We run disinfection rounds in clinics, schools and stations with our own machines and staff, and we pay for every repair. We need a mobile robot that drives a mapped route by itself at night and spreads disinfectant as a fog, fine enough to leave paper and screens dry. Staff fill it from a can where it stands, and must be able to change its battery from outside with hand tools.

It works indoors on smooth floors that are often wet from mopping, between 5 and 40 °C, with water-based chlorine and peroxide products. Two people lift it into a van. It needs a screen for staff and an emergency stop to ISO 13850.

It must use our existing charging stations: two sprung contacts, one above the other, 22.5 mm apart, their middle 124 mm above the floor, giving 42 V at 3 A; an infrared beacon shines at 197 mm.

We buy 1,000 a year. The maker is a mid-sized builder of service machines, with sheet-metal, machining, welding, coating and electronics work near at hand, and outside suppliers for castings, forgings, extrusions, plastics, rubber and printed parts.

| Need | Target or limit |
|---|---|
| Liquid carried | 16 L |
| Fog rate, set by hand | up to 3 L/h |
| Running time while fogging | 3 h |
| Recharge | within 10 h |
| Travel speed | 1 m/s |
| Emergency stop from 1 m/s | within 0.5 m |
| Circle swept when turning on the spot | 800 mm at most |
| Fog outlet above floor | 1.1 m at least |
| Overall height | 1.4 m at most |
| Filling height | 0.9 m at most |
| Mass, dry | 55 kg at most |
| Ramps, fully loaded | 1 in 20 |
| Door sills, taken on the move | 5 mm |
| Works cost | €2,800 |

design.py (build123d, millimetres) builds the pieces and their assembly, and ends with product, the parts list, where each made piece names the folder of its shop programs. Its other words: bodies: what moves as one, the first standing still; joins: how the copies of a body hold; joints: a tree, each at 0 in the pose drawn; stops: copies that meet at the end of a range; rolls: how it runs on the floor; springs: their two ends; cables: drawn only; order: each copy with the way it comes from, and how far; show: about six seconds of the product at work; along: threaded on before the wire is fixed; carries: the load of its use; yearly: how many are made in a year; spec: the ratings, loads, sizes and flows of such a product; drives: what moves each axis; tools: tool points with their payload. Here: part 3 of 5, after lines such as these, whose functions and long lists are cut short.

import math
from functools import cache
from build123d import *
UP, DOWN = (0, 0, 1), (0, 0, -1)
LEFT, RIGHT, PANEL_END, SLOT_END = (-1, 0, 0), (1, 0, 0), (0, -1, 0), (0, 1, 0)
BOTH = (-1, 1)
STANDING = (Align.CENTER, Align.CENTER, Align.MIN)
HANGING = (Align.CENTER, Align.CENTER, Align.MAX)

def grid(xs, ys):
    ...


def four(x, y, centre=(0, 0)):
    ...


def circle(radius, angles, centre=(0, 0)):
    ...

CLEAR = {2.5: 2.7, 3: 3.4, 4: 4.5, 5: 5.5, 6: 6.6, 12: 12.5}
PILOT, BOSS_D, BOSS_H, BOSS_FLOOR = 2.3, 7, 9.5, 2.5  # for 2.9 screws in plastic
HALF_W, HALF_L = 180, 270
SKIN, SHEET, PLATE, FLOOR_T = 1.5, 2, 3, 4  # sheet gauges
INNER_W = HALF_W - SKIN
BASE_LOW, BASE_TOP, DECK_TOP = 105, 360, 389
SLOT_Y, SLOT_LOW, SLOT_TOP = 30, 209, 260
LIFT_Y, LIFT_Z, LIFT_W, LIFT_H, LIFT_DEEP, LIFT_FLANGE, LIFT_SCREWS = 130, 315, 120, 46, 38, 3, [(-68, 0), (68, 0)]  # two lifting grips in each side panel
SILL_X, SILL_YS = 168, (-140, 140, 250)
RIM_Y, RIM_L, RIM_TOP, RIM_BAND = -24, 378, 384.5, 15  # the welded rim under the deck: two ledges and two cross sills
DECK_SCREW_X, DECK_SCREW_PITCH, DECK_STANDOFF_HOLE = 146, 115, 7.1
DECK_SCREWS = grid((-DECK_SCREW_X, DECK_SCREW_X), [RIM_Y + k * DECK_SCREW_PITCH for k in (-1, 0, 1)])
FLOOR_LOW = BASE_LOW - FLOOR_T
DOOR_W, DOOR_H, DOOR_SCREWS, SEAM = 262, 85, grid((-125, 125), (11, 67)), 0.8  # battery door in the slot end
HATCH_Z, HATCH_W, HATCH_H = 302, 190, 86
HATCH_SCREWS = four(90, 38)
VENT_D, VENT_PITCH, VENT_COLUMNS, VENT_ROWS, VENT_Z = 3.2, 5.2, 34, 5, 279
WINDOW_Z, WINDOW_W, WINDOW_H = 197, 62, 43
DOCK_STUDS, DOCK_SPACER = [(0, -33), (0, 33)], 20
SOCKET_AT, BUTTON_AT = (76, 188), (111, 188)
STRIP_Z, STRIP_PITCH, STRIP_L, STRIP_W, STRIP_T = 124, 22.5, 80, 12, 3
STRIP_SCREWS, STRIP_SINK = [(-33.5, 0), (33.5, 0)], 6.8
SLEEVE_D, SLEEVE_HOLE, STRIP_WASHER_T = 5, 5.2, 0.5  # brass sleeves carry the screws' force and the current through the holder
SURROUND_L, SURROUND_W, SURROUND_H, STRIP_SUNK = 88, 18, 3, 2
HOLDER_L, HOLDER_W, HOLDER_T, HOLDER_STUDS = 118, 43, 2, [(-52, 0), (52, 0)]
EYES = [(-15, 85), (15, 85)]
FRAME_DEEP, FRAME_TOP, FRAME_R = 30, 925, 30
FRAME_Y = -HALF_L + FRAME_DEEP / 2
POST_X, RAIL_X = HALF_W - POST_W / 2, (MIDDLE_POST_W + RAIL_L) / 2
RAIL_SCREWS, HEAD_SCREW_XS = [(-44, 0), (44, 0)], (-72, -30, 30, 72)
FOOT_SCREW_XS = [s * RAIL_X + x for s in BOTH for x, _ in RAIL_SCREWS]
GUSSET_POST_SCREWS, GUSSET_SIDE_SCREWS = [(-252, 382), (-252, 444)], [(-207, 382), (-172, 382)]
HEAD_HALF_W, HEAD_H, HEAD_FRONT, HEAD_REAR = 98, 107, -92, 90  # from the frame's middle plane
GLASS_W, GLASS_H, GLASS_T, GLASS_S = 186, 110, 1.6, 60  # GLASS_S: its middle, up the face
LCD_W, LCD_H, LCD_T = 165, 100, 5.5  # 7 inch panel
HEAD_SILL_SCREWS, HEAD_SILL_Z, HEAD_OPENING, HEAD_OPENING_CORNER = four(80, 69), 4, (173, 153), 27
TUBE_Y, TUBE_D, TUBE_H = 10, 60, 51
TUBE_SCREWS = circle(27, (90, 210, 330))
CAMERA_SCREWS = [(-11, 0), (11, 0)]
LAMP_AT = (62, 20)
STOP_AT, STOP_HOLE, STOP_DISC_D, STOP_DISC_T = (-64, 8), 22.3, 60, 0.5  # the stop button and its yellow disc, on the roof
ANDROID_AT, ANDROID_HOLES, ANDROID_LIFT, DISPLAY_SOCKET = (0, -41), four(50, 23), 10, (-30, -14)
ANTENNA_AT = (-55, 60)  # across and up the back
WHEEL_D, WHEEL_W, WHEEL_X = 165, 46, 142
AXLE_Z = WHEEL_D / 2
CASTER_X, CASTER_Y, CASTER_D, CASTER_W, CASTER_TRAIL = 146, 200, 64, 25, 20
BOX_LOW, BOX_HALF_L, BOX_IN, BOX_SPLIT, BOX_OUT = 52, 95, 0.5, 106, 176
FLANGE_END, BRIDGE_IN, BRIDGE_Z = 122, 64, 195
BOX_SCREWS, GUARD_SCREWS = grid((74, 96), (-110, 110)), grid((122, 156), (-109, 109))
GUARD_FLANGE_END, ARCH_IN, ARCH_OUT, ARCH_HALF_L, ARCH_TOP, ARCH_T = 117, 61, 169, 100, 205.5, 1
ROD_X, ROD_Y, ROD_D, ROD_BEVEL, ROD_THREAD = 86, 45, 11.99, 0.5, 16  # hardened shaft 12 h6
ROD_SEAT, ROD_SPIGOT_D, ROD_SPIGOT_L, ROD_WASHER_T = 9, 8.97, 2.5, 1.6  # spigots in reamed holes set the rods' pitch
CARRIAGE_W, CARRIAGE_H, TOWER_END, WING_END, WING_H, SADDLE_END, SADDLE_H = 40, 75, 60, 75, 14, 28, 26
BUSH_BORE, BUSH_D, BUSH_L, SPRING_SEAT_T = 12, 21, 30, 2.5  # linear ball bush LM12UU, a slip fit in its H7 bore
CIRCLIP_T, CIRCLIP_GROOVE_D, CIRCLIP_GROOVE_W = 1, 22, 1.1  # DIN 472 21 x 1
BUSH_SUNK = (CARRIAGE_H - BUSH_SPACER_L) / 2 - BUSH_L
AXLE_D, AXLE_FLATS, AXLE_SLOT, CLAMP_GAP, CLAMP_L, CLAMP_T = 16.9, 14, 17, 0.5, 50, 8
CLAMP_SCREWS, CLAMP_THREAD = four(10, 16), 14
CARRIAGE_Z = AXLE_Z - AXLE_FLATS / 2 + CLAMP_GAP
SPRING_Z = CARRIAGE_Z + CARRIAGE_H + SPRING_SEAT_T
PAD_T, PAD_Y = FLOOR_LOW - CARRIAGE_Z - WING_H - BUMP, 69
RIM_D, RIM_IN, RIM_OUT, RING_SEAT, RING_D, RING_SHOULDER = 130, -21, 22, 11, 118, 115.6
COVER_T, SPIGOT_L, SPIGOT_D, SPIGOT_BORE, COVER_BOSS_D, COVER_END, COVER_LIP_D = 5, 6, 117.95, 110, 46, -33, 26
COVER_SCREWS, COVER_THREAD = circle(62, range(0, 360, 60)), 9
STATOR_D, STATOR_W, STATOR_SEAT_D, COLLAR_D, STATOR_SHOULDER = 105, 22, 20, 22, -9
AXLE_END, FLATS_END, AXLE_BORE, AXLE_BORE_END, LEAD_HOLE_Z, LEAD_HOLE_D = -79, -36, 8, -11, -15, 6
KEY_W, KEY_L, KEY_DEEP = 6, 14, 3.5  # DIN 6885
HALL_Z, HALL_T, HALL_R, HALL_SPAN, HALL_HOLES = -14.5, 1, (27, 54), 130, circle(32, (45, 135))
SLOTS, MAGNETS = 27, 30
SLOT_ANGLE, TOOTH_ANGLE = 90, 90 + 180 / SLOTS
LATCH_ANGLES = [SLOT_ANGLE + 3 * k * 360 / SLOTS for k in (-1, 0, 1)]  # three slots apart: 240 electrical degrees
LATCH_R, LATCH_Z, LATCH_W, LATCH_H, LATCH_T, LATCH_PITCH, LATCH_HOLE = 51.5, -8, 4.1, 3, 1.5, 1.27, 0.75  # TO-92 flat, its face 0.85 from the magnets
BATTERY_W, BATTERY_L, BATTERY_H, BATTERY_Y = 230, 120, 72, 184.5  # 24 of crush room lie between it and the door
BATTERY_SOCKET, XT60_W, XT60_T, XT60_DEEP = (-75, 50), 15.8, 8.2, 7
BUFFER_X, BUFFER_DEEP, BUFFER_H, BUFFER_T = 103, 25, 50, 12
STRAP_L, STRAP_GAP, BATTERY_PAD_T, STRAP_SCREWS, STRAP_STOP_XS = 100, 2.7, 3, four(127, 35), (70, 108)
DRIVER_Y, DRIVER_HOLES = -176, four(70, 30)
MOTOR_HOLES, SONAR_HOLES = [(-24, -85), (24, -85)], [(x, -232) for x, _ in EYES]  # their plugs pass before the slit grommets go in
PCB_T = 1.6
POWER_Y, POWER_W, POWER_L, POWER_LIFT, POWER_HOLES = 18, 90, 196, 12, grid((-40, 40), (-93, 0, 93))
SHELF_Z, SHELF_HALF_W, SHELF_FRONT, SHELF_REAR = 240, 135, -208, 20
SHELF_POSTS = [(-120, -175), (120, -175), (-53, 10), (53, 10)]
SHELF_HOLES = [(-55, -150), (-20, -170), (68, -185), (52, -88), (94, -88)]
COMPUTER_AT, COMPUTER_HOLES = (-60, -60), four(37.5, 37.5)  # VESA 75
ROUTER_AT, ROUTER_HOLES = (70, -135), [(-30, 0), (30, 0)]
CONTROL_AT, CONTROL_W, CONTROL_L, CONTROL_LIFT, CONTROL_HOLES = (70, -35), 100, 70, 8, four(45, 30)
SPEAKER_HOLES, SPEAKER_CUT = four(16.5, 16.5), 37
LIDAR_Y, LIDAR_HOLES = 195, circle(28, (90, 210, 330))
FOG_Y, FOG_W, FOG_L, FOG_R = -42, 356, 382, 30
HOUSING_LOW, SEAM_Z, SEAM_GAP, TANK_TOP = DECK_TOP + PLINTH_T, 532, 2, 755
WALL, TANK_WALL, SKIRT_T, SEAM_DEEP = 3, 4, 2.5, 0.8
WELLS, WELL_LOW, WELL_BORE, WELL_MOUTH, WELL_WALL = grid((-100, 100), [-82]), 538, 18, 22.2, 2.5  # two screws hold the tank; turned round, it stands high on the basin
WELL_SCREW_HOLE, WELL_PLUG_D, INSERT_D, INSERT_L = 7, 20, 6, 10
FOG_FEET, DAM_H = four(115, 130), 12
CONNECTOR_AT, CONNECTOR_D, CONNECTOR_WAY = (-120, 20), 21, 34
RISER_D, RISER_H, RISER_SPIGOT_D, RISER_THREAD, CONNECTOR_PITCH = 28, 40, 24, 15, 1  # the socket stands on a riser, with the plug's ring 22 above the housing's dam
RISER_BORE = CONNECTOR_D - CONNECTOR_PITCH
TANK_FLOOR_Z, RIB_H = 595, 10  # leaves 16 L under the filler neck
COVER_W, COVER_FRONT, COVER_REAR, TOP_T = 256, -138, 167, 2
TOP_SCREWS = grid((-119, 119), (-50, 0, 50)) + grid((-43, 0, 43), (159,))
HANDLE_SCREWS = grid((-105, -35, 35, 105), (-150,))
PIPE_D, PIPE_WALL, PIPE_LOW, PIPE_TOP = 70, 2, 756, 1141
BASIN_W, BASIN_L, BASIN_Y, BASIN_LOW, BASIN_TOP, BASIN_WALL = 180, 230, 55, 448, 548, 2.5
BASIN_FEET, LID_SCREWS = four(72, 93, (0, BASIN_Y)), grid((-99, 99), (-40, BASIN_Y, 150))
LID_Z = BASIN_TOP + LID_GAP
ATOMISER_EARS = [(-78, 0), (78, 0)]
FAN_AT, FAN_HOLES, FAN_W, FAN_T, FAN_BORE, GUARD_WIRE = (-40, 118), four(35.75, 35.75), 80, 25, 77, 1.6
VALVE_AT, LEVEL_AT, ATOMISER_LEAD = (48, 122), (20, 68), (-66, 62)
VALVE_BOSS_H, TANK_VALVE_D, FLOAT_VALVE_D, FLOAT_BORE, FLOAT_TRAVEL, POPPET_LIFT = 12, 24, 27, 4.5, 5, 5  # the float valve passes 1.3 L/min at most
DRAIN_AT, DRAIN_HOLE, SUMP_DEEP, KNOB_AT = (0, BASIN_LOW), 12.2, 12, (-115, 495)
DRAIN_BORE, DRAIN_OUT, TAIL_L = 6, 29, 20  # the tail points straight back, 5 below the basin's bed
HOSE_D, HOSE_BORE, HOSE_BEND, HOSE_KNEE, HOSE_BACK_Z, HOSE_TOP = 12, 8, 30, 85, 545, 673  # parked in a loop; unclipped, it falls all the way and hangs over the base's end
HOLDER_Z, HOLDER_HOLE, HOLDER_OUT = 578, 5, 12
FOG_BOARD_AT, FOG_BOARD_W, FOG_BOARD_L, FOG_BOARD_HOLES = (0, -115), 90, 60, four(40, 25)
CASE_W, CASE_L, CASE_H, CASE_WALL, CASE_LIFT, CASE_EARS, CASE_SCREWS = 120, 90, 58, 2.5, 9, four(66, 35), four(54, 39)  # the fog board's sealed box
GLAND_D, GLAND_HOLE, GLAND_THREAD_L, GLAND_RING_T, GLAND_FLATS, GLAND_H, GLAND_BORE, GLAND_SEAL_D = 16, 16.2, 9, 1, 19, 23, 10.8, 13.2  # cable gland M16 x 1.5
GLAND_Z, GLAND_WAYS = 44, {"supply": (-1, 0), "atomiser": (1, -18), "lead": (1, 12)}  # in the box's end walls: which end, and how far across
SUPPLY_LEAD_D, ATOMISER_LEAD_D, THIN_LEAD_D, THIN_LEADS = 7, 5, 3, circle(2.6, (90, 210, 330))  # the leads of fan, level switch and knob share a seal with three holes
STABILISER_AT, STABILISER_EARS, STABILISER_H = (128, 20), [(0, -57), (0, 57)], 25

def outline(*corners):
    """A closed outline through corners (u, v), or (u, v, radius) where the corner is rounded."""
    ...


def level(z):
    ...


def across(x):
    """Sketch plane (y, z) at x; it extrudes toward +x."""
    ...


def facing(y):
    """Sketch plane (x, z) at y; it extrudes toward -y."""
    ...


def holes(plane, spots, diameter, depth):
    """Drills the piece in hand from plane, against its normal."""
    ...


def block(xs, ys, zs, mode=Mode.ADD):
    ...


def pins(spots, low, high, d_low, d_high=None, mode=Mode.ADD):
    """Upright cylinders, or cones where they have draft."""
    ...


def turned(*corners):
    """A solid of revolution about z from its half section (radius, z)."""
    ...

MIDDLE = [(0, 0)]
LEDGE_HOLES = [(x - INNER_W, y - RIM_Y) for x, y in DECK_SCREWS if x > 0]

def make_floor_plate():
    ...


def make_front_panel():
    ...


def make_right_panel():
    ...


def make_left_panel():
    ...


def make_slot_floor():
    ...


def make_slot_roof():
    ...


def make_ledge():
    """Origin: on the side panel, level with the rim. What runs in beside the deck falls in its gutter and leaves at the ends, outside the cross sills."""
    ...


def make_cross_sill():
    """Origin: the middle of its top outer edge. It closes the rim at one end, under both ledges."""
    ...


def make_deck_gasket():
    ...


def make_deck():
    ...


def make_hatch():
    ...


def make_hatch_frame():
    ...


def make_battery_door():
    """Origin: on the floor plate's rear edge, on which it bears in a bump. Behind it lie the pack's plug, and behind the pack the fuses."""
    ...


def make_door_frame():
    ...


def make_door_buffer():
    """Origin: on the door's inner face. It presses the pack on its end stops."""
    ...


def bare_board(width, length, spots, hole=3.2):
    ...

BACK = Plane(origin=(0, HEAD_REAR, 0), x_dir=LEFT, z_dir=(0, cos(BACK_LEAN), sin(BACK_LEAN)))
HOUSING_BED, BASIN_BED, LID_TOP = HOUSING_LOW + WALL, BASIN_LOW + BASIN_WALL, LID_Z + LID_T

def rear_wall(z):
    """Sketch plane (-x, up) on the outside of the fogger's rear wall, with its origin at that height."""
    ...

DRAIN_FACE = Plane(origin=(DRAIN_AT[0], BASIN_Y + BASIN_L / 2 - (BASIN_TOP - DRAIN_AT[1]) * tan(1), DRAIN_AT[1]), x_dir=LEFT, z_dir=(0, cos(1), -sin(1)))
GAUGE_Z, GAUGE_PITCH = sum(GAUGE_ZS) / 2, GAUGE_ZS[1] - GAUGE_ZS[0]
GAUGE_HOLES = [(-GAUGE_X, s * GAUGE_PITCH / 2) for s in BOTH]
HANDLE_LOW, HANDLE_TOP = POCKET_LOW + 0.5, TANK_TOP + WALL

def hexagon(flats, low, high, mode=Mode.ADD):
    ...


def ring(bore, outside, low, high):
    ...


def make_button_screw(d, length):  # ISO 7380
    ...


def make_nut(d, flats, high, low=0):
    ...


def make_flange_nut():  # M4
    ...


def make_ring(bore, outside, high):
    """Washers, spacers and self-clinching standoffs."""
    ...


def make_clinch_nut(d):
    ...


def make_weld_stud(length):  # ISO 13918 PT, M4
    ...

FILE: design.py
@cache
def make_circlip():
    """Sprung into its groove; it thins toward its lugs."""
    outer, lug, gap = CIRCLIP_GROOVE_D / 2, 4.2, 5
    with BuildPart() as clip:
        with BuildSketch():
            Circle(outer)
            with Locations((0, -0.5)):
                Circle(outer - 1.9, mode=Mode.SUBTRACT)
            with PolarLocations(outer, 2, 240, 120):
                Rectangle(2 * lug, 5)
            Circle(outer, mode=Mode.INTERSECT)
            Rectangle(gap, 2 * outer, align=(Align.CENTER, Align.MAX), mode=Mode.SUBTRACT)
            with PolarLocations(outer - 2.3, 2, 240, 120):  # for the pliers
                Circle(1, mode=Mode.SUBTRACT)
        extrude(amount=CIRCLIP_T)
    return clip.part


@cache
def make_key():
    with BuildPart() as key:
        with BuildSketch():
            SlotOverall(KEY_L, KEY_W, rotation=90)
        extrude(amount=KEY_W)
    return key.part


@cache
def make_ring_terminal():
    with BuildPart() as terminal:
        pins(MIDDLE, 0, 0.8, 5.7)
        block((0, 8), (-1.6, 1.6), (0, 0.8))
        with Locations(Location((12.5, 0, 2.2), (0, 90, 0))):
            Cylinder(2.1, 10)
        pins(MIDDLE, 0, 0.8, 3.2, mode=Mode.SUBTRACT)
    return terminal.part


@cache
def make_well_plug():
    r = WELL_PLUG_D / 2
    return turned((0, 1), (r + 2, 1, 0.6), (r + 2, 0), (r, 0), (r, -TOP_T), (r + 0.7, -TOP_T), (r - 0.3, -5), (r - 2, -5), (r - 2, -0.5), (0, -0.5))


# ---------------------------------------------------------------- bought units


@cache
def make_stator():
    """Laminations on their spider, with two posts for the Hall board and three notches for the latches in the tooth tips."""
    with BuildPart() as stator:
        with BuildSketch(level(-STATOR_W / 2)):
            Circle(STATOR_D / 2)
            Circle(STATOR_D / 2 - 2.5, mode=Mode.SUBTRACT)
            with PolarLocations(STATOR_D / 2, SLOTS, SLOT_ANGLE):
                Rectangle(8, 2.2, mode=Mode.SUBTRACT)
            with PolarLocations(43, SLOTS, TOOTH_ANGLE):
                Rectangle(16, 4.6)
            Circle(36)
            Circle(28, mode=Mode.SUBTRACT)
        extrude(amount=STATOR_W)
        with Locations(*[Rot(0, 0, angle) * Pos(LATCH_R - LATCH_T / 2, 0, LATCH_Z + LATCH_H / 2) for angle in LATCH_ANGLES]):
            Box(3, LATCH_W + 0.1, 6, align=(Align.MIN, Align.CENTER, Align.MAX), mode=Mode.SUBTRACT)
        pins(MIDDLE, -3, 3, 57)
        pins(MIDDLE, STATOR_SHOULDER, 8, 34)
        pins(HALL_HOLES, HALL_Z, -STATOR_W / 2, 6)
        holes(level(HALL_Z + 6), HALL_HOLES, 2.5, 6)
        holes(level(8), MIDDLE, STATOR_SEAT_D - 0.02, 17)
        pins(MIDDLE, STATOR_SHOULDER, STATOR_SHOULDER + 0.5, STATOR_SEAT_D + 0.9, STATOR_SEAT_D - 0.1, Mode.SUBTRACT)
        block((-KEY_W / 2, KEY_W / 2), (0, STATOR_SEAT_D / 2 + 2.8), (STATOR_SHOULDER, 8), Mode.SUBTRACT)
    return stator.part


@cache
def make_winding():
    with BuildPart() as winding:
        add(turned((37, -14, 2), (49, -14, 2), (49, 14, 2), (37, 14, 2)))
        with PolarLocations(43, SLOTS, TOOTH_ANGLE):
            Box(16, 4.6, STATOR_W, mode=Mode.SUBTRACT)
        with Locations((0, 0, -13), (0, 0, 13)), PolarLocations(43, SLOTS, SLOT_ANGLE):
            Box(16, 1, 5, mode=Mode.SUBTRACT)
    return winding.part


@cache
def make_hall_latch():
    """Its sensing face looks along x; its leads are cut off behind the Hall board."""
    with BuildPart() as latch:
        Box(LATCH_T, LATCH_W, LATCH_H)
        with GridLocations(0, LATCH_PITCH, 1, 3):
            Box(0.4, 0.4, LATCH_Z - HALL_Z + HALL_T + 1, align=HANGING)
    return latch.part


@cache
def make_magnet_ring():
    with BuildPart() as rotor:
        with BuildSketch(level(-RING_SEAT)):
            Circle(RING_D / 2 - 0.04)
            Circle(STATOR_D / 2 + 0.6, mode=Mode.SUBTRACT)
            with PolarLocations(STATOR_D / 2, MAGNETS):  # gaps between the magnets
                Rectangle(7, 1, mode=Mode.SUBTRACT)
        extrude(amount=2 * RING_SEAT)
        chamfer(rotor.edges().filter_by(GeomType.CIRCLE).group_by(SortBy.RADIUS)[-1], 0.5)
    return rotor.part


CASTER_AXLE = (0, CASTER_TRAIL, CASTER_D / 2 - FLOOR_LOW)  # from the caster's seat


@cache
def make_caster_stem():
    return turned((0, -20), (10, -20), (10, -3), (19, -3), (19, 0), (6, 0), (6, 21), (5, 22), (0, 22))


@cache
def make_caster_hood():
    _, y, z = CASTER_AXLE
    with BuildPart() as hood:
        with BuildSketch(level(-3.1)):
            with Locations((0, 4)):
                SlotOverall(72, 62, rotation=90)
        extrude(amount=-80)
        extrude(across(-35) * outline((-35, 0), (-35, -24), (-6, -30, 30), (y - 9, z - 9, 8), (y + 14, z - 9, 12), (44, -40), (44, 0)), amount=70, mode=Mode.INTERSECT)
        extrude(facing(50) * outline((-33, 0), (-33, -30), (-19, z - 12), (19, z - 12), (33, -30), (33, 0)), amount=100, mode=Mode.INTERSECT)
        with Locations(Location(CASTER_AXLE, (0, 90, 0))):
            Cylinder(6, 49)  # the axle's heads
            fillet(hood.edges(Select.LAST).filter_by(GeomType.CIRCLE).filter_by(lambda e: abs(e.arc_center.X) > 24), 1)
            Cylinder(CASTER_D / 2 + 9, CASTER_W + 3, mode=Mode.SUBTRACT)
            Cylinder(4, 44)
        pins(MIDDLE, -20.1, 0, 20.1, mode=Mode.SUBTRACT)
    return hood.part


@cache
def make_caster_wheel():
    r, w = CASTER_D / 2, CASTER_W / 2
    return turned((4.05, -w - 1), (9, -w - 1), (11, 2 - w), (19, 2 - w), (21, -w), (r, -w, 9), (r, w, 9), (21, w), (19, w - 2), (11, w - 2), (9, w + 1), (4.05, w + 1))


BATTERY_FACE = Plane(origin=(BATTERY_SOCKET[0], BATTERY_L / 2, BATTERY_SOCKET[1]), x_dir=LEFT, z_dir=SLOT_END)


def xt60_key(grip=0):
    x, y = (XT60_W + grip) / 2, (XT60_T + grip) / 2
    return outline((-x, -y), (x - 2.5, -y), (x, 2.5 - y), (x, y - 2.5), (x - 2.5, y), (-x, y))


@cache
def make_battery():
    with BuildPart() as pack:
        Box(BATTERY_W, BATTERY_L, BATTERY_H, align=STANDING)
        fillet(pack.edges(), 5)
        extrude(BATTERY_FACE * xt60_key(), amount=-XT60_DEEP, mode=Mode.SUBTRACT)  # XT60 socket, toward the door
    return pack.part


@cache
def make_battery_plug():
    """Origin: on the pack's face; its leads leave along y."""
    with BuildPart() as plug:
        extrude(xt60_key(grip=0.04), amount=XT60_DEEP, dir=DOWN)
        block((-9, 9), (-6, 12), (0, 12))
    return plug.part


DRIVER_PLUGS = {"supply": (-52, 30), "left": (-24, 30), "halt": (0, 30), "right": (24, 30), "bus": (52, 30)}
DRIVER_TOP = 41


@cache
def make_servo_driver():
    with BuildPart() as driver:
        block((-75, 75), (-48, 48), (0, 3))
        block((-64, 64), (-48, 48), (3, 31))
        with Locations((0, -15, 31)), GridLocations(8, 0, 15, 1):
            Box(4, 66, 8, mode=Mode.SUBTRACT)  # cooling fins
        with Locations(*[(x, y, 31) for x, y in DRIVER_PLUGS.values()]):
            Box(22, 12, DRIVER_TOP - 31, align=STANDING)
        holes(level(3), DRIVER_HOLES, CLEAR[4], 3)
    return driver.part


@cache
def make_computer():
    with BuildPart() as computer:
        Box(130, 110, 42, align=STANDING)
        fillet(computer.edges().filter_by(Axis.Z), 4)
        with Locations((0, 0, 42)), GridLocations(7, 0, 17, 1):
            Box(4, 110, 10, mode=Mode.SUBTRACT)  # cooling fins
        with Locations((-40, -55, 14), (-18, -55, 14), (4, -55, 14)):
            Box(14, 16, 7, mode=Mode.SUBTRACT)  # spare USB sockets, behind the hatch
        holes(level(7), COMPUTER_HOLES, 4, 7)
    return computer.part


@cache
def make_router():
    with BuildPart() as router:
        Box(90, 60, 24, align=STANDING)
        fillet(router.edges().filter_by(Axis.Z), 3)
        holes(level(7), ROUTER_HOLES, 3, 7)
    return router.part


@cache
def make_speaker():
    with BuildPart() as speaker:
        with BuildSketch():
            RectangleRounded(40, 40, 3)
        extrude(amount=1)
        add(turned((0, -18), (15, -18), (15, -8), (12, -8), (18, 0), (0, 0)))
        add(turned((0, -3), (5, -5), (16, 1), (0, 1)), mode=Mode.SUBTRACT)
        holes(level(1), SPEAKER_HOLES, 3.2, 1)
    return speaker.part


@cache
def make_lidar_base():
    with BuildPart() as base:
        add(turned((0, -4), (5, -4), (5, 0), (38, 0), (38, 4), (36, 6), (36, 17), (10.05, 17), (10.05, 8), (0, 8)))
        holes(level(6), LIDAR_HOLES, 3, 6)
    return base.part


@cache
def make_lidar_head():
    with BuildPart() as head:
        add(turned((0, 8.1), (10, 8.1), (10, 17.5), (36, 17.5), (35, 41, 5), (0, 41)))
        holes(facing(36).rotated((0, 0, 180)), [(-11, 28), (11, 28)], 11, 7)  # laser and receiver
    return head.part


@cache
def make_stop_body():
    with BuildPart() as body:
        add(turned((0, -13), (11, -13), (11, 0), (14.75, 0), (14.75, 11, 1.2), (9.17, 11), (9.17, 5), (0, 5)))
    return body.part


@cache
def make_stop_head():
    return turned((0, 10.2), (9.02, 10.2), (9.02, 20), (20, 20, 1.5), (20, 39, 9.5), (0, 39))


@cache
def make_stop_nut():
    with BuildPart() as nut:
        add(ring(22, 29, -8, -2))
        pins(circle(14.5, range(0, 360, 30)), -8, -2, 2.9, mode=Mode.SUBTRACT)
    return nut.part


@cache
def make_stop_contacts():
    with BuildPart() as contacts:
        block((-14.75, 14.75), (-14.75, 14.75), (-19, -13))
        with Locations((0, 0, -19)), GridLocations(10, 0, 2, 1):
            Box(9.7, 38, 28, align=HANGING)
        holes(level(-44), four(5, 14), 6.5, 3)  # terminal screws
    return contacts.part


@cache
def make_lift_grip():
    """A closed cup; the fingers hook behind its upper lip."""
    with BuildPart() as grip:
        with BuildSketch():
            RectangleRounded(LIFT_W + 32, LIFT_H + 16, 8)
        extrude(amount=LIFT_FLANGE)
        with BuildSketch():
            RectangleRounded(LIFT_W - 1, LIFT_H - 1, 4.5)
        extrude(amount=-LIFT_DEEP)
        with BuildSketch():
            RectangleRounded(LIFT_W - 6, LIFT_H - 6, 2)
        extrude(amount=2.5 - LIFT_DEEP, mode=Mode.SUBTRACT)
        with BuildSketch(), Locations((0, -3)):
            RectangleRounded(LIFT_W - 6, LIFT_H - 12, 2)
        extrude(amount=LIFT_FLANGE, mode=Mode.SUBTRACT)
        holes(level(LIFT_FLANGE), LIFT_SCREWS, CLEAR[4], LIFT_FLANGE)
    return grip.part


@cache
def make_push_body():
    with BuildPart() as body:
        add(turned((0, -30), (10, -30), (10, -16), (11, -16), (11, 0), (12.5, 0), (12.5, 1.4), (11.7, 2.2), (8.6, 2.2), (8.6, -3.4), (0, -3.4)))
        with Locations((0, 0, -30)), GridLocations(5.5, 0, 3, 1):
            Box(0.5, 2.8, 7, align=HANGING)
    return body.part


@cache
def make_push_button():
    return turned((0, -0.3), (8.5, -0.3), (8.5, 2.5, 0.25), (0, 2.5))


@cache
def make_charging_socket():
    with BuildPart() as socket:
        add(turned((0, -14), (6, -14), (6, 0), (6.9, 0), (6.9, 1.5), (6.4, 2), (3.6, 2), (3.6, -8.5), (0, -8.5)))
        with Locations((0, 0, -14)), GridLocations(0, 6, 1, 2):
            Box(2.2, 0.4, 4.5, align=HANGING)
    return socket.part


@cache
def make_socket_insert():
    return turned((0, -8.5), (3.6, -8.5), (3.6, 1.8), (2.9, 1.8), (2.9, -8), (1.2, -8), (1.2, 0), (0, 0))


@cache
def make_sonar():
    return turned((0, -21), (8, -21), (8, 0), (10.5, 0), (10.2, 2.5, 1.2), (7, 2.5), (6.5, -1), (0, -1))


@cache
def make_display():
    with BuildPart() as display:
        with BuildSketch():
            RectangleRounded(GLASS_W, GLASS_H, 7)
        extrude(amount=GLASS_T)
        Box(LCD_W, LCD_H, LCD_T, align=HANGING)
    return display.part


@cache
def make_android_board():
    with BuildPart() as board:
        add(bare_board(110, 54, ANDROID_HOLES))
        block((-14, 14), (-20, 4), (PCB_T, 9))  # processor under its heat sink
        with Locations(*[(x, 13, PCB_T) for x in (-36, -22, 3, 22, 36)]):
            Box(11, 13, 12, align=STANDING)  # sockets
        with Locations((*DISPLAY_SOCKET, PCB_T)):
            Box(22, 5, 4, align=STANDING)  # for the display's flat cable
    return board.part


@cache
def make_camera():
    with BuildPart() as camera:
        Box(30, 30, 26, align=STANDING)
        pins(MIDDLE, 26, 45, 14)
        holes(level(45), MIDDLE, 9, 1)
        holes(level(7), CAMERA_SCREWS, 3, 7)
    return camera.part


@cache
def make_lamp():
    return turned((0, -26), (8, -26), (8, 0), (9, 0), (9, 2, 1), (4, 3.8, 8), (0, 3.8))


@cache
def make_antenna():
    return turned((0, -10), (6, -10), (6, 0), (20, 0), (19, 9, 4), (0, 9))


@cache
def make_atomiser():
    with BuildPart() as atomiser:
        Box(140, 88, 28, align=STANDING)
        fillet(atomiser.edges().filter_by(Axis.Z), 6)
        block((-83, 83), (-7, 7), (BOSS_H, BOSS_H + 2))
        holes(level(BOSS_H + 2), ATOMISER_EARS, CLEAR[3], 2)
        holes(level(28), grid((-36, 0, 36), (-19, 19)), 20, 4)  # the discs
    return atomiser.part


@cache
def make_fan_frame():
    with BuildPart() as frame:
        with BuildSketch(level(0), level(FAN_T - 4)):
            RectangleRounded(FAN_W, FAN_W, 4)
        extrude(amount=4)
        pins(MIDDLE, 0, FAN_T, FAN_W - 0.4)
        pins(MIDDLE, 0, FAN_T, FAN_BORE, mode=Mode.SUBTRACT)
        pins(MIDDLE, 0, 3, 36)
        pins(MIDDLE, 3, 18, 8)
        with PolarLocations(28, 3):
            Box(22, 3, 3, align=STANDING)
        holes(level(FAN_T), FAN_HOLES, 4.5, FAN_T)
    return frame.part


@cache
def make_fan_rotor():
    with BuildPart() as rotor:
        pins(MIDDLE, 4, FAN_T - 1, 36)
        with PolarLocations(27, 7), Locations(Location((0, 0, 14), (50, 0, 0))):
            Box(20, 18, 1.2)
        pins(MIDDLE, 4, 18.1, 8.1, mode=Mode.SUBTRACT)
    return rotor.part

@cache
def make_fan_guard():
    with BuildPart() as guard:
        with BuildSketch():
            for turn in (45, -45):
                Rectangle(2 * math.hypot(*FAN_HOLES[0]), GUARD_WIRE, rotation=turn)
            with Locations(*FAN_HOLES):
                Circle(3.8)
        extrude(amount=GUARD_WIRE)
        with Locations((0, 0, 1.3 * GUARD_WIRE)):
            for radius in (8, 15.5, 23, 30.5, 38):
                Torus(radius, GUARD_WIRE / 2)
        holes(level(GUARD_WIRE), FAN_HOLES, 4.4, GUARD_WIRE)
    return guard.part


VALVE_SEAT, CAGE_LOW, PIN_TOP, SEAL_SEAT, SOCKET_TOP = -9, -51, 15, 13, 22  # from the underside of the fog guide
TANK_VALVE_Z = TANK_FLOOR_Z - VALVE_BOSS_H
POPPET_SEAT = -6  # from the boss that the tank's valve screws into


@cache
def make_float_valve():
    """The float's cage under the lid; above it a socket, whose pin opens the tank's valve."""
    neck, bore = FLOAT_VALVE_D / 2, FLOAT_BORE / 2
    with BuildPart() as valve:
        add(turned((5, CAGE_LOW), (21, CAGE_LOW), (21, VALVE_SEAT + 2), (7, VALVE_SEAT + 2), (7, -3), (18, -3), (18, 0), (neck, 0), (neck, SOCKET_TOP), (11, SOCKET_TOP), (11, SEAL_SEAT),
                   (9, SEAL_SEAT), (9, 0), (bore, 0), (bore, VALVE_SEAT), (19, VALVE_SEAT), (19, CAGE_LOW + 2), (5, CAGE_LOW + 2)))
        with Locations((0, 0, VALVE_SEAT - 20)), PolarLocations(20, 4):
            Box(6, 10, 34, mode=Mode.SUBTRACT)
        block((-10, 10), (-1, 1), (5, 7))
        pins(MIDDLE, 7, PIN_TOP, 2)
    return valve.part


@cache
def make_valve_seal():
    return turned((6.4, SEAL_SEAT), (11, SEAL_SEAT), (11, SOCKET_TOP), (9.8, SOCKET_TOP), (6.4, SEAL_SEAT + 4))


@cache
def make_tank_valve():
    """Its spout ends inside the tank's skirt. The strainer's mesh and the poppet's spring are left out"""
    neck, top = TANK_VALVE_D / 2, VALVE_BOSS_H + WALL
    with BuildPart() as valve:
        hexagon(30, -8, 0)
        add(turned((0, -25), (6, -25), (7, -22), (7, -8), (neck, -8), (neck, top), (0, top)))
        pins(MIDDLE, -25, POPPET_SEAT, 10.5, mode=Mode.SUBTRACT)
        pins(MIDDLE, POPPET_SEAT, top, 20.5, mode=Mode.SUBTRACT)
        block((-11, 11), (-2, 2), (top - 6, top))
        holes(level(top), MIDDLE, 2, 6)
    return valve.part


@cache
def make_poppet():
    """Held open by the socket's pin; its spring shuts it once the tank has risen by the lift, while the spout is still in the seal."""
    face = POPPET_SEAT + POPPET_LIFT
    with BuildPart() as poppet:
        pins(MIDDLE, LID_Z + PIN_TOP - TANK_VALVE_Z, VALVE_BOSS_H + WALL, 2)
        pins(MIDDLE, face, face + 2, 12)
    return poppet.part


@cache
def make_float():
    low, tip = CAGE_LOW + 2, VALVE_SEAT - FLOAT_TRAVEL
    return turned((0, low), (18.7, low, 2), (18.7, tip - 5, 2), (5, tip - 5), (5, tip), (0, tip))


@cache
def make_level_switch():
    return turned((0, -58), (8, -58), (8, -56), (4, -56), (4, -52), (9.5, -52), (9.5, -36), (4, -36), (4, -4), (8, -4), (8, 0), (5, 0), (5, 12), (0, 12))


@cache
def make_drain():
    """Straight bulkhead fitting; its neck passes the housing's wall."""
    tip = DRAIN_OUT + TAIL_L
    with BuildPart() as drain:
        add(turned((0, -10), (6, -10), (6, 0), (10, 0), (10, 3), (6, 3), (6, DRAIN_OUT), (4.3, DRAIN_OUT), (4.3, tip - 4), (3.7, tip), (0, tip)))
        hexagon(14, DRAIN_OUT - 6, DRAIN_OUT)
        pins(MIDDLE, -10, tip, DRAIN_BORE, mode=Mode.SUBTRACT)
    return drain.part


HOSE_FOOT, HOSE_CLIP = DRAIN_FACE.offset(DRAIN_OUT), rear_wall(HOLDER_Z).offset(HOLDER_OUT)
HOSE_END = Plane(origin=HOSE_CLIP.from_local_coords((0, HOSE_TOP - HOLDER_Z, 0)), x_dir=LEFT, z_dir=HOSE_CLIP.y_dir)


@cache
def make_drain_hose():
    """As parked: back from the drain, round and up through the clip on the tank."""
    with BuildPart() as hose:
        with BuildLine() as path:
            FilletPolyline(HOSE_FOOT.origin, HOSE_FOOT.offset(HOSE_KNEE).origin, HOSE_CLIP.from_local_coords((0, HOSE_BACK_Z - HOLDER_Z, 0)), HOSE_END.origin, radius=HOSE_BEND)
        with BuildSketch(HOSE_FOOT):
            Circle(HOSE_D / 2)
            Circle(HOSE_BORE / 2, mode=Mode.SUBTRACT)
        sweep(path=path.wire())
    return hose.part


@cache
def make_hose_plug():
    return turned((0, -14), (3.6, -14), (4.3, -11), (4.3, 0), (7, 0), (7, 6, 1.5), (0, 6))


@cache
def make_hose_holder():
    with BuildPart() as holder:
        pins(MIDDLE, -6, 0, HOLDER_HOLE + 0.1)  # its stem's barbs are left out
        block((-4, 4), (-4, 4), (0, HOLDER_OUT - 4))
        with Locations(Location((0, 0, HOLDER_OUT), (90, 0, 0))):
            Cylinder(HOSE_D / 2 + 1.5, 8)
            Cylinder(HOSE_D / 2 - 0.2, 8, mode=Mode.SUBTRACT)
        block((-4.5, 4.5), (-4, 4), (HOLDER_OUT, HOLDER_OUT + HOSE_D), Mode.SUBTRACT)
    return holder.part


@cache
def make_deck_socket():
    r = CONNECTOR_D / 2
    return turned((0, -18), (8, -18), (8, -12), (r, -12), (r, 0), (14, 0), (14, 3), (9.5, 3), (9.5, 13), (0, 13))


@cache
def make_riser_bush():
    """Soft, and drawn 0.3 larger all round than the bore that it is pushed into."""
    bore, plug = SUPPLY_LEAD_D / 2, RISER_BORE / 2 + 0.3
    return turned((bore, -2), (plug + 2, -2, 0.8), (plug + 2, 0), (plug, 0), (plug, 8), (plug - 1, 10), (bore, 10))


@cache
def make_fogger_plug():
    return turned((0, 13), (9.5, 13), (9.5, 5), (13, 5), (13, 26), (10, 28), (10, 40), (6, 48), (0, 48))


GLAND_FACES = {name: Plane(origin=(s * CASE_W / 2, y, GLAND_Z), x_dir=(0, s, 0), z_dir=(s, 0, 0)) for name, (s, y) in GLAND_WAYS.items()}
GLAND_SEAT, GLAND_END = 5.5, GLAND_RING_T - GLAND_THREAD_L


@cache
def make_gland():
    """Body and dome nut as one"""
    thread, dome = GLAND_D / 2, GLAND_FLATS / 2 - 0.4
    with BuildPart() as gland:
        add(turned((0, GLAND_END), (thread - 0.7, GLAND_END), (thread, GLAND_END + 0.7), (thread, GLAND_SEAT + 1), (dome, GLAND_SEAT + 1), (dome, GLAND_H, 3), (0, GLAND_H)))
        hexagon(GLAND_FLATS, GLAND_RING_T, GLAND_SEAT)
        hexagon(GLAND_FLATS, GLAND_SEAT + 1, 15)
        pins(MIDDLE, GLAND_END, GLAND_H, GLAND_BORE, mode=Mode.SUBTRACT)
        pins(MIDDLE, GLAND_SEAT, GLAND_H - 3, GLAND_SEAL_D, mode=Mode.SUBTRACT)
    return gland.part


@cache
def make_gland_seal(lead_d, *spots):
    """The insert, as the dome nut has closed it on its leads, and the ring that lies on the wall."""
    with BuildPart() as seal:
        pins(MIDDLE, GLAND_SEAT, GLAND_H - 3, GLAND_SEAL_D)
        holes(level(GLAND_H), spots, lead_d, GLAND_H)
        add(ring(GLAND_D, GLAND_FLATS, 0, GLAND_RING_T))
    return seal.part


@cache
def make_board_box():
    with BuildPart() as box:
        with BuildSketch():
            RectangleRounded(CASE_W, CASE_L, 6)
        extrude(amount=CASE_H)
        offset(amount=-CASE_WALL, openings=box.faces().sort_by(Axis.Z)[-1])
        with BuildSketch(), Locations(*CASE_EARS):
            RectangleRounded(14, 12, 1.5)
        extrude(amount=2)
        pins(CASE_SCREWS, CASE_WALL, CASE_H, 9)
        pins(FOG_BOARD_HOLES, CASE_WALL, CASE_LIFT, BOSS_D)
        holes(level(2), CASE_EARS, CLEAR[3], 2)
        holes(level(CASE_H), CASE_SCREWS, 3, 8)
        holes(level(CASE_LIFT), FOG_BOARD_HOLES, 3, 6)
        for face in GLAND_FACES.values():
            holes(face, MIDDLE, GLAND_HOLE, CASE_WALL)
    return box.part


@cache
def make_board_box_lid():
    """Its gasket lies in a groove, and is left out"""
    with BuildPart() as lid:
        with BuildSketch():
            RectangleRounded(CASE_W, CASE_L, 6)
        extrude(amount=CASE_WALL)
        holes(level(CASE_WALL), CASE_SCREWS, CLEAR[3], CASE_WALL)
    return lid.part


@cache
def make_stabiliser():
    with BuildPart() as stabiliser:
        Box(42, 100, STABILISER_H, align=STANDING)
        with Locations((0, 0, STABILISER_H)), GridLocations(6, 0, 6, 1):
            Box(3, 56, 8, mode=Mode.SUBTRACT)  # cooling fins
        block((-8, 8), (-63, 63), (0, 2))
        holes(level(2), STABILISER_EARS, CLEAR[3], 2)
    return stabiliser.part


@cache
def make_level_gauge():
    with BuildPart() as gauge:
        with BuildSketch():
            SlotOverall(GAUGE_PITCH + 18, 18, rotation=90)
        extrude(amount=8)
        pins([(0, -GAUGE_PITCH / 2), (0, GAUGE_PITCH / 2)], -11, 0, 10)
        with Locations((0, -GAUGE_PITCH / 2, 8)), GridLocations(0, GAUGE_PITCH / 4, 1, 5, align=(Align.CENTER, Align.MIN)):
            Box(10, 0.8, 0.8, mode=Mode.SUBTRACT)  # a tick for each 3.5 L
    return gauge.part


@cache
def make_potentiometer():
    with BuildPart() as body:
        add(turned((0, -8.5), (8.25, -8.5, 0.8), (8.25, 0), (3.5, 0), (3.5, 7), (3.06, 7), (3.06, -1.5), (0, -1.5)))
        block((-7, 7), (-17.5, 0), (-3.8, -1.9))
        block((7.35, 8.25), (-1.2, 1.2), (-0.5, 1.5))  # tab against turning
    return body.part


@cache
def make_potentiometer_shaft():
    with BuildPart() as shaft:
        pins(MIDDLE, -1.4, 20, 6)
        block((-5, 5), (1.5, 5), (10, 20), Mode.SUBTRACT)
    return shaft.part


@cache
def make_potentiometer_nut():
    with BuildPart() as nut:
        add(ring(7, 11.6, 2, 2.5))
        add(make_nut(7, 10, 2, 2.5))
    return nut.part


@cache
def make_knob():
    with BuildPart() as knob:
        add(turned((0, 17), (11.5, 17, 1.5), (12.5, 0), (10.5, 0), (10.5, 4), (0, 4)))
        with Locations((0, 0, 17)), PolarLocations(12.8, 12):
            Cylinder(1.6, 13, align=HANGING, mode=Mode.SUBTRACT)
        with BuildSketch():
            Circle(3)
            with Locations((0, 4)):
                Rectangle(10, 5, mode=Mode.SUBTRACT)
        extrude(amount=14, mode=Mode.SUBTRACT)
    return knob.part


# ---------------------------------------------------------------- where the copies stand

HERE, OVER = Location(), Rot(180, 0, 0)


def on(frames, spots, z=0, over=False):
    """Places at spots of one or more frames; over: with the piece's z against the frame's."""
    frames = frames if isinstance(frames, list) else [frames]
    return [frame * Pos(x, y, z) * (OVER if over else HERE) for frame in frames for x, y in spots]


def shifted(frames, z, over=False):
    return on(frames, MIDDLE, z, over)


SIDES = [Rot(0, 0, 180), HERE]  # left, right
PANEL = Location(facing(-HALF_L))
BEHIND = PANEL * Pos(0, 0, -SKIN)
HATCH, WINDOW, HOLDER = BEHIND * Pos(0, HATCH_Z), BEHIND * Pos(0, WINDOW_Z), BEHIND * Pos(0, STRIP_Z)
SOCKET, BUTTON = PANEL * Pos(*SOCKET_AT), PANEL * Pos(*BUTTON_AT)
STRIPS = on(HOLDER, [(0, -STRIP_PITCH / 2), (0, STRIP_PITCH / 2)], SURROUND_H - STRIP_SUNK)
STRIP_BACK = STRIP_SUNK - SURROUND_H - HOLDER_T
LUG_Z = STRIP_BACK - STRIP_WASHER_T
TERMINALS = [STRIPS[0] * Pos(*STRIP_SCREWS[0], LUG_Z) * OVER, STRIPS[1] * Pos(*STRIP_SCREWS[1], LUG_Z) * Rot(0, 180, 0)]
BARE_NUTS = on(STRIPS[0], STRIP_SCREWS[1:], LUG_Z, True) + on(STRIPS[1], STRIP_SCREWS[:1], LUG_Z, True)
DOCK_LIFT = DOCK_SPACER + 1
DOOR = Location(Plane(origin=(0, HALF_L - SKIN, BASE_LOW), x_dir=LEFT, z_dir=SLOT_END))
FLANKS = [Location(Plane(origin=(s * HALF_W, 0, 0), x_dir=(0, s, 0), z_dir=(s, 0, 0))) for s in BOTH]
GUSSET_SCREWS = [(FLANKS[k], [(s * y, z) for y, z in GUSSET_POST_SCREWS + GUSSET_SIDE_SCREWS]) for k, s in enumerate(BOTH)]
LIFT_GRIPS = on(FLANKS, grid((-LIFT_Y, LIFT_Y), [LIFT_Z]))
RIM = Pos(0, RIM_Y, RIM_TOP)
LEDGES = [RIM * side * Pos(INNER_W, 0) for side in SIDES]
SILL_HOLES = grid((-SILL_X, SILL_X), SILL_YS)
RODS = grid([ROD_X], (-ROD_Y, ROD_Y))
CARRIAGES = on(SIDES, [(ROD_X, 0)], CARRIAGE_Z)
BORES = grid([0], (-ROD_Y, ROD_Y))
HUBS = [side * Location(Plane(origin=(WHEEL_X, 0, AXLE_Z), x_dir=SLOT_END, z_dir=RIGHT)) for side in SIDES]
HALLS = [hub * Pos(0, 0, HALL_Z) * Rot(0, 180, 0) for hub in HUBS]
CASTERS = [Pos(x, y, FLOOR_LOW) * Rot(0, 0, 180 * (y > 0)) for x, y in four(CASTER_X, CASTER_Y)]  # each wheel trails toward the middle
BATTERY, DRIVER, SHELF, LIDAR = Pos(0, BATTERY_Y, BASE_LOW), Pos(0, DRIVER_Y, BASE_LOW), Pos(0, 0, SHELF_Z), Pos(0, LIDAR_Y, SLOT_LOW)
COMPUTER, ROUTER, CONTROL = SHELF * Pos(*COMPUTER_AT, SKIN), SHELF * Pos(*ROUTER_AT, SKIN), SHELF * Pos(*CONTROL_AT, CONTROL_LIFT)
POWER, BATTERY_PLUG = Pos(0, POWER_Y, FLOOR_LOW + POWER_LIFT), BATTERY * Location(BATTERY_FACE)
SPEAKER = Location(facing(SHELF_FRONT)) * Pos(0, VENT_Z)
FRAME, HEAD = Pos(0, FRAME_Y, BASE_TOP), Pos(0, FRAME_Y, FRAME_TOP)
ANDROID, TUBE, LAMP = HEAD * Pos(*ANDROID_AT, ANDROID_LIFT), HEAD * Pos(0, TUBE_Y, HEAD_H), HEAD * Pos(*LAMP_AT, HEAD_H)
STOP_DISC, STOP = HEAD * Pos(*STOP_AT, HEAD_H), HEAD * Pos(*STOP_AT, HEAD_H + STOP_DISC_T)
ANTENNA = HEAD * Location(BACK) * Pos(*ANTENNA_AT)
FOGGER = Pos(0, FOG_Y)
CASE, STABILISER = [FOGGER * Pos(*at, HOUSING_BED + BOSS_H) for at in (FOG_BOARD_AT, STABILISER_AT)]
FOG_BOARD, CASE_LID, FAN = CASE * Pos(0, 0, CASE_LIFT), CASE * Pos(0, 0, CASE_H + CASE_WALL), FOGGER * Pos(*FAN_AT, LID_TOP)
VALVE, TANK_VALVE, DRAIN = FOGGER * Pos(*VALVE_AT, LID_Z), FOGGER * Pos(*VALVE_AT, TANK_VALVE_Z), FOGGER * Location(DRAIN_FACE)
HOSE, HOSE_MOUTH, HOSE_HOLDER = FOGGER * Location(HOSE_FOOT), FOGGER * Location(HOSE_END), FOGGER * Location(rear_wall(HOLDER_Z))
RISER, CONNECTOR = FOGGER * Pos(*CONNECTOR_AT, DECK_TOP), FOGGER * Pos(*CONNECTOR_AT, DECK_TOP + RISER_H)
GLANDS = {name: CASE * Location(face) for name, face in GLAND_FACES.items()}
GLAND_NUTS = {name: place * Pos(0, 0, -CASE_WALL) * OVER for name, place in GLANDS.items()}
KNOB = FOGGER * Location(rear_wall(KNOB_AT[1])) * Pos(-KNOB_AT[0], 0, -WALL)
GAUGE = FOGGER * Location(rear_wall(GAUGE_Z))
ELBOW = FOGGER * Pos(0, 0, PIPE_TOP)

AT = {
    "Sill nut": on(HERE, SILL_HOLES, BASE_LOW + SKIN),
    "Sill screw": on(HERE, SILL_HOLES, FLOOR_LOW, True),
    "Cross sill": [RIM * side * Pos(0, RIM_L / 2) for side in SIDES],
    "Ledge nut": on(LEDGES, LEDGE_HOLES, -SKIN),
    "Deck screw": on(HERE, DECK_SCREWS, DECK_TOP),
    "Deck nut": on(FOGGER, FOG_FEET, DECK_TOP - SHEET, True),
    "Hatch nut": on(HATCH, HATCH_SCREWS, -SKIN, True),
    "Hatch screw": on(HATCH, HATCH_SCREWS, SKIN),
    "Door nut": on(DOOR, DOOR_SCREWS, -PLATE, True),
    "Door screw": on(DOOR, DOOR_SCREWS, PLATE),
    "Door buffer": on(DOOR, grid((-BUFFER_X, BUFFER_X), [BATTERY_H / 2])),
    "Battery pad": [BATTERY * Pos(0, 0, BATTERY_H + STRAP_GAP),
                    *[BATTERY * side * Location(across(BATTERY_W / 2 + STRAP_GAP)) * Pos(0, BATTERY_H / 2) for side in SIDES]],
    "Panel stud": on(HOLDER, HOLDER_STUDS, 0, True),
    "Dock stud": on(WINDOW, DOCK_STUDS, 0, True),
    "Dock spacer": on(WINDOW, DOCK_STUDS, -1, True),
    "Stud nut": on(HOLDER, HOLDER_STUDS, -HOLDER_T, True) + on(WINDOW, DOCK_STUDS, -DOCK_LIFT - PCB_T, True),
    "Strip screw": on(STRIPS, STRIP_SCREWS, STRIP_T),
    "Strip sleeve": on(STRIPS, STRIP_SCREWS, 0, True),
    "Strip washer": on(STRIPS, STRIP_SCREWS, STRIP_BACK, True),
    "Strip nut": BARE_NUTS + shifted(TERMINALS, 0.8),
    "Sonar": on(PANEL, EYES),
    "Sonar nut": on(BEHIND, EYES, 0, True),
    "Lidar screw": on(LIDAR, LIDAR_HOLES, -SKIN, True),
    "Motor grommet": on(HERE, MOTOR_HOLES, BASE_LOW),
    "Sonar grommet": on(HERE, SONAR_HOLES, BASE_LOW),
    "Power standoff": on(POWER, POWER_HOLES, -POWER_LIFT),
    "Power board screw": on(POWER, POWER_HOLES, PCB_T),
    "Driver screw": on(DRIVER, DRIVER_HOLES, 3),
    "Strap screw": on(BATTERY, STRAP_SCREWS, SKIN),
    "Shelf post": on(HERE, SHELF_POSTS, BASE_LOW),
    "Post screw": on(HERE, SHELF_POSTS, FLOOR_LOW, True),
    "Shelf screw": on(SHELF, SHELF_POSTS, SKIN),
    "Shelf grommet": on(SHELF, SHELF_HOLES, SKIN),
    "Computer screw": on(COMPUTER, COMPUTER_HOLES, -SKIN, True),
    "Router screw": on(ROUTER, ROUTER_HOLES, -SKIN, True),
    "Control standoff": on(CONTROL, CONTROL_HOLES, -CONTROL_LIFT),
    "Control board screw": on(CONTROL, CONTROL_HOLES, PCB_T),
    "Speaker nut": on(SPEAKER, SPEAKER_HOLES, -SKIN, True),
    "Speaker screw": on(SPEAKER, SPEAKER_HOLES, 1),
    "Bridge nut": on(SIDES, BOX_SCREWS, BASE_LOW + PLATE),
    "Carrier screw": on(SIDES, BOX_SCREWS, FLOOR_LOW - PLATE, True),
    "Guard screw": on(SIDES, GUARD_SCREWS, FLOOR_LOW - SKIN, True),
    "Arch nut": on(SIDES, GUARD_SCREWS, BASE_LOW + ARCH_T),
    "Guide rod": on(SIDES, RODS, BOX_LOW + PLATE),
    "Rebound ring": on(SIDES, RODS, BOX_LOW + PLATE),
    "Lower rod washer": on(SIDES, RODS, BOX_LOW, True),
    "Lower rod screw": on(SIDES, RODS, BOX_LOW - ROD_WASHER_T, True),
    "Upper rod washer": on(SIDES, RODS, BRIDGE_Z + PLATE),
    "Upper rod screw": on(SIDES, RODS, BRIDGE_Z + PLATE + ROD_WASHER_T),
    "Spring seat": on(CARRIAGES, BORES, CARRIAGE_H),
    "Wheel spring": on(SIDES, RODS, SPRING_Z),
    "Bump pad": on(SIDES, grid([ROD_X], (-PAD_Y, PAD_Y)), FLOOR_LOW),
    "Upper circlip": on(CARRIAGES, BORES, CARRIAGE_H - BUSH_SUNK),
    "Upper bush": on(CARRIAGES, BORES, CARRIAGE_H - BUSH_SUNK),
    "Bush spacer": on(CARRIAGES, BORES, BUSH_SUNK + BUSH_L),
    "Lower bush": on(CARRIAGES, BORES, BUSH_SUNK, True),
    "Lower circlip": on(CARRIAGES, BORES, BUSH_SUNK, True),
    "Clamp screw": on(CARRIAGES, CLAMP_SCREWS, -CLAMP_GAP - CLAMP_T, True),
    "Stator key": [hub * Pos(0, STATOR_SEAT_D / 2 - KEY_DEEP) * Rot(-90, 0, 0) for hub in HUBS],
    "Lead sleeve": [hub * Pos(0, AXLE_BORE / 2, LEAD_HOLE_Z) * Rot(-90, 0, 0) for hub in HUBS],
    "Hall latch": [hub * Rot(0, 0, angle) * Pos(LATCH_R, 0, LATCH_Z) for hub in HUBS for angle in LATCH_ANGLES],
    "Hall board screw": on(HALLS, HALL_HOLES, HALL_T),
    "Cover screw": on(HUBS, COVER_SCREWS, RIM_IN - COVER_T, True),
    "Frame rail": on(FRAME, grid((-RAIL_X, RAIL_X), [0])),
    "Foot nut": on(FRAME, grid(FOOT_SCREW_XS, [0]), 0, True),
    "Foot screw": on(FRAME, grid(FOOT_SCREW_XS, [0]), -SKIN, True),
    "Rail nut": on(HEAD, grid(HEAD_SCREW_XS, [0]), -SKIN, True),
    "Head screw": on(HEAD, grid(HEAD_SCREW_XS, [0]), SKIN),
    "Post nut": [p for flank, spots in GUSSET_SCREWS for p in on(flank, spots[:2])],
    "Upstand nut": [p for flank, spots in GUSSET_SCREWS for p in on(flank, spots[2:], -SKIN, True)],
    "Gusset screw": [p for flank, spots in GUSSET_SCREWS for p in on(flank, spots, SHEET)],
    "Lift grip": LIFT_GRIPS,
    "Lift nut": on(LIFT_GRIPS, LIFT_SCREWS, -SKIN, True),
    "Lift screw": on(LIFT_GRIPS, LIFT_SCREWS, LIFT_FLANGE),
    "Head cheek": on(HEAD, grid((-HEAD_HALF_W, HEAD_HALF_W - SKIN), [0])),
    "Head shell nut": on(HEAD, HEAD_SILL_SCREWS, SKIN),
    "Head shell screw": on(HEAD, HEAD_SILL_SCREWS, 0, True),
    "Android standoff": on(ANDROID, ANDROID_HOLES, -ANDROID_LIFT),
    "Android board screw": on(ANDROID, ANDROID_HOLES, PCB_T),
    "Camera screw": on(TUBE, CAMERA_SCREWS, -SKIN, True),
    "Tube screw": on(TUBE, TUBE_SCREWS, -SKIN, True),
    "Fogger washer": on(FOGGER, FOG_FEET, DECK_TOP + WALL),
    "Fogger screw": on(FOGGER, FOG_FEET, DECK_TOP + WALL + 1),
    "Basin screw": on(FOGGER, BASIN_FEET, BASIN_LOW - BOSS_H - WALL, True),
    "Atomiser screw": on(FOGGER, ATOMISER_EARS, BASIN_BED + BOSS_H + 2),
    "Guide screw": on(FOGGER, LID_SCREWS, LID_TOP),
    "Fan screw": on(FAN, FAN_HOLES, FAN_T + GUARD_WIRE),
    "Fog board screw": on(FOG_BOARD, FOG_BOARD_HOLES, PCB_T),
    "Box screw": on(CASE, CASE_EARS, 2),
    "Box lid screw": on(CASE_LID, CASE_SCREWS),
    "Stabiliser screw": on(STABILISER, STABILISER_EARS, 2),
    "Tank insert": on(FOGGER, WELLS, WELL_LOW),
    "Tank washer": on(FOGGER, WELLS, WELL_LOW + WALL),
    "Tank screw": on(FOGGER, WELLS, WELL_LOW + WALL + 1.2),
    "Well plug": on(FOGGER, WELLS, TANK_TOP + TOP_T),
    "Gauge nut": on(GAUGE, GAUGE_HOLES, -TANK_WALL, True),
    "Handle screw": on(FOGGER, HANDLE_SCREWS, HANDLE_TOP),
    "Top screw": on(FOGGER, TOP_SCREWS, TANK_TOP + TOP_T),
}

if __name__ == "__main__":
    assembly = Compound(children=[
        HERE * make_floor_plate(),  # Floor plate-1
        HERE * make_front_panel(),  # Front panel-1
        HERE * make_left_panel(),  # Left panel-1
        HERE * make_right_panel(),  # Right panel-1
        HERE * make_slot_floor(),  # Slot floor-1
        HERE * make_slot_roof(),  # Slot roof-1
        *[place * make_ledge() for place in LEDGES],  # Ledge
        *[place * make_cross_sill() for place in AT["Cross sill"]],  # Cross sill
        RIM * make_deck_gasket(),  # Deck gasket-1
        HERE * make_deck(),  # Deck-1
        HATCH * make_hatch(),  # Hatch-1
        HATCH * Pos(0, 0, -SKIN) * make_hatch_frame(),  # Hatch frame-1
        *[place * make_clinch_nut(4) for place in AT["Sill nut"]],  # Sill nut
        *[place * make_button_screw(4, 8) for place in AT["Sill screw"]],  # Sill screw
        *[place * make_ring(4, DECK_STANDOFF_HOLE, DECK_TOP - SHEET - RIM_TOP + SKIN) for place in AT["Ledge nut"]],  # Ledge nut
        *[place * make_button_screw(4, 8) for place in AT["Deck screw"]],  # Deck screw
        *[place * make_clinch_nut(5) for place in AT["Deck nut"]],  # Deck nut
        *[place * make_clinch_nut(3) for place in AT["Hatch nut"]],  # Hatch nut
        *[place * make_button_screw(3, 6) for place in AT["Hatch screw"]],  # Hatch screw
        DOOR * make_battery_door(),  # Battery door-1
        DOOR * Pos(0, 0, -PLATE) * make_door_frame(),  # Door frame-1
        *[place * make_door_buffer() for place in AT["Door buffer"]],  # Door buffer
        *[place * make_clinch_nut(3) for place in AT["Door nut"]],  # Door nut
        *[place * make_button_screw(3, 8) for place in AT["Door screw"]],  # Door screw
        *[place * make_weld_stud(10) for place in AT["Panel stud"]],  # Panel stud
        *[place * make_weld_stud(30) for place in AT["Dock stud"]],  # Dock stud
        *[place * make_flange_nut() for place in AT["Stud nut"]],  # Stud nut
        STOP_DISC * make_ring(STOP_HOLE, STOP_DISC_D, STOP_DISC_T),  # Stop disc-1
        STOP * make_stop_body(),  # Stop button-1
        STOP * make_stop_head(),  # Stop button head-1
        STOP * make_stop_nut(),  # Stop button nut-1
        STOP * make_stop_contacts(),  # Stop button contacts-1
        BUTTON * make_push_body(),  # Power button-1
        BUTTON * make_push_button(),  # Power button cap-1
        BUTTON * Pos(0, 0, 2 - SKIN) * make_nut(22, 25, 3, -5),  # Power button nut-1
        SOCKET * make_charging_socket(),  # Charging socket-1
        SOCKET * make_socket_insert(),  # Charging socket insert-1
        SOCKET * Pos(0, 0, -SKIN) * OVER * make_nut(12, 14, 3),  # Charging socket nut-1
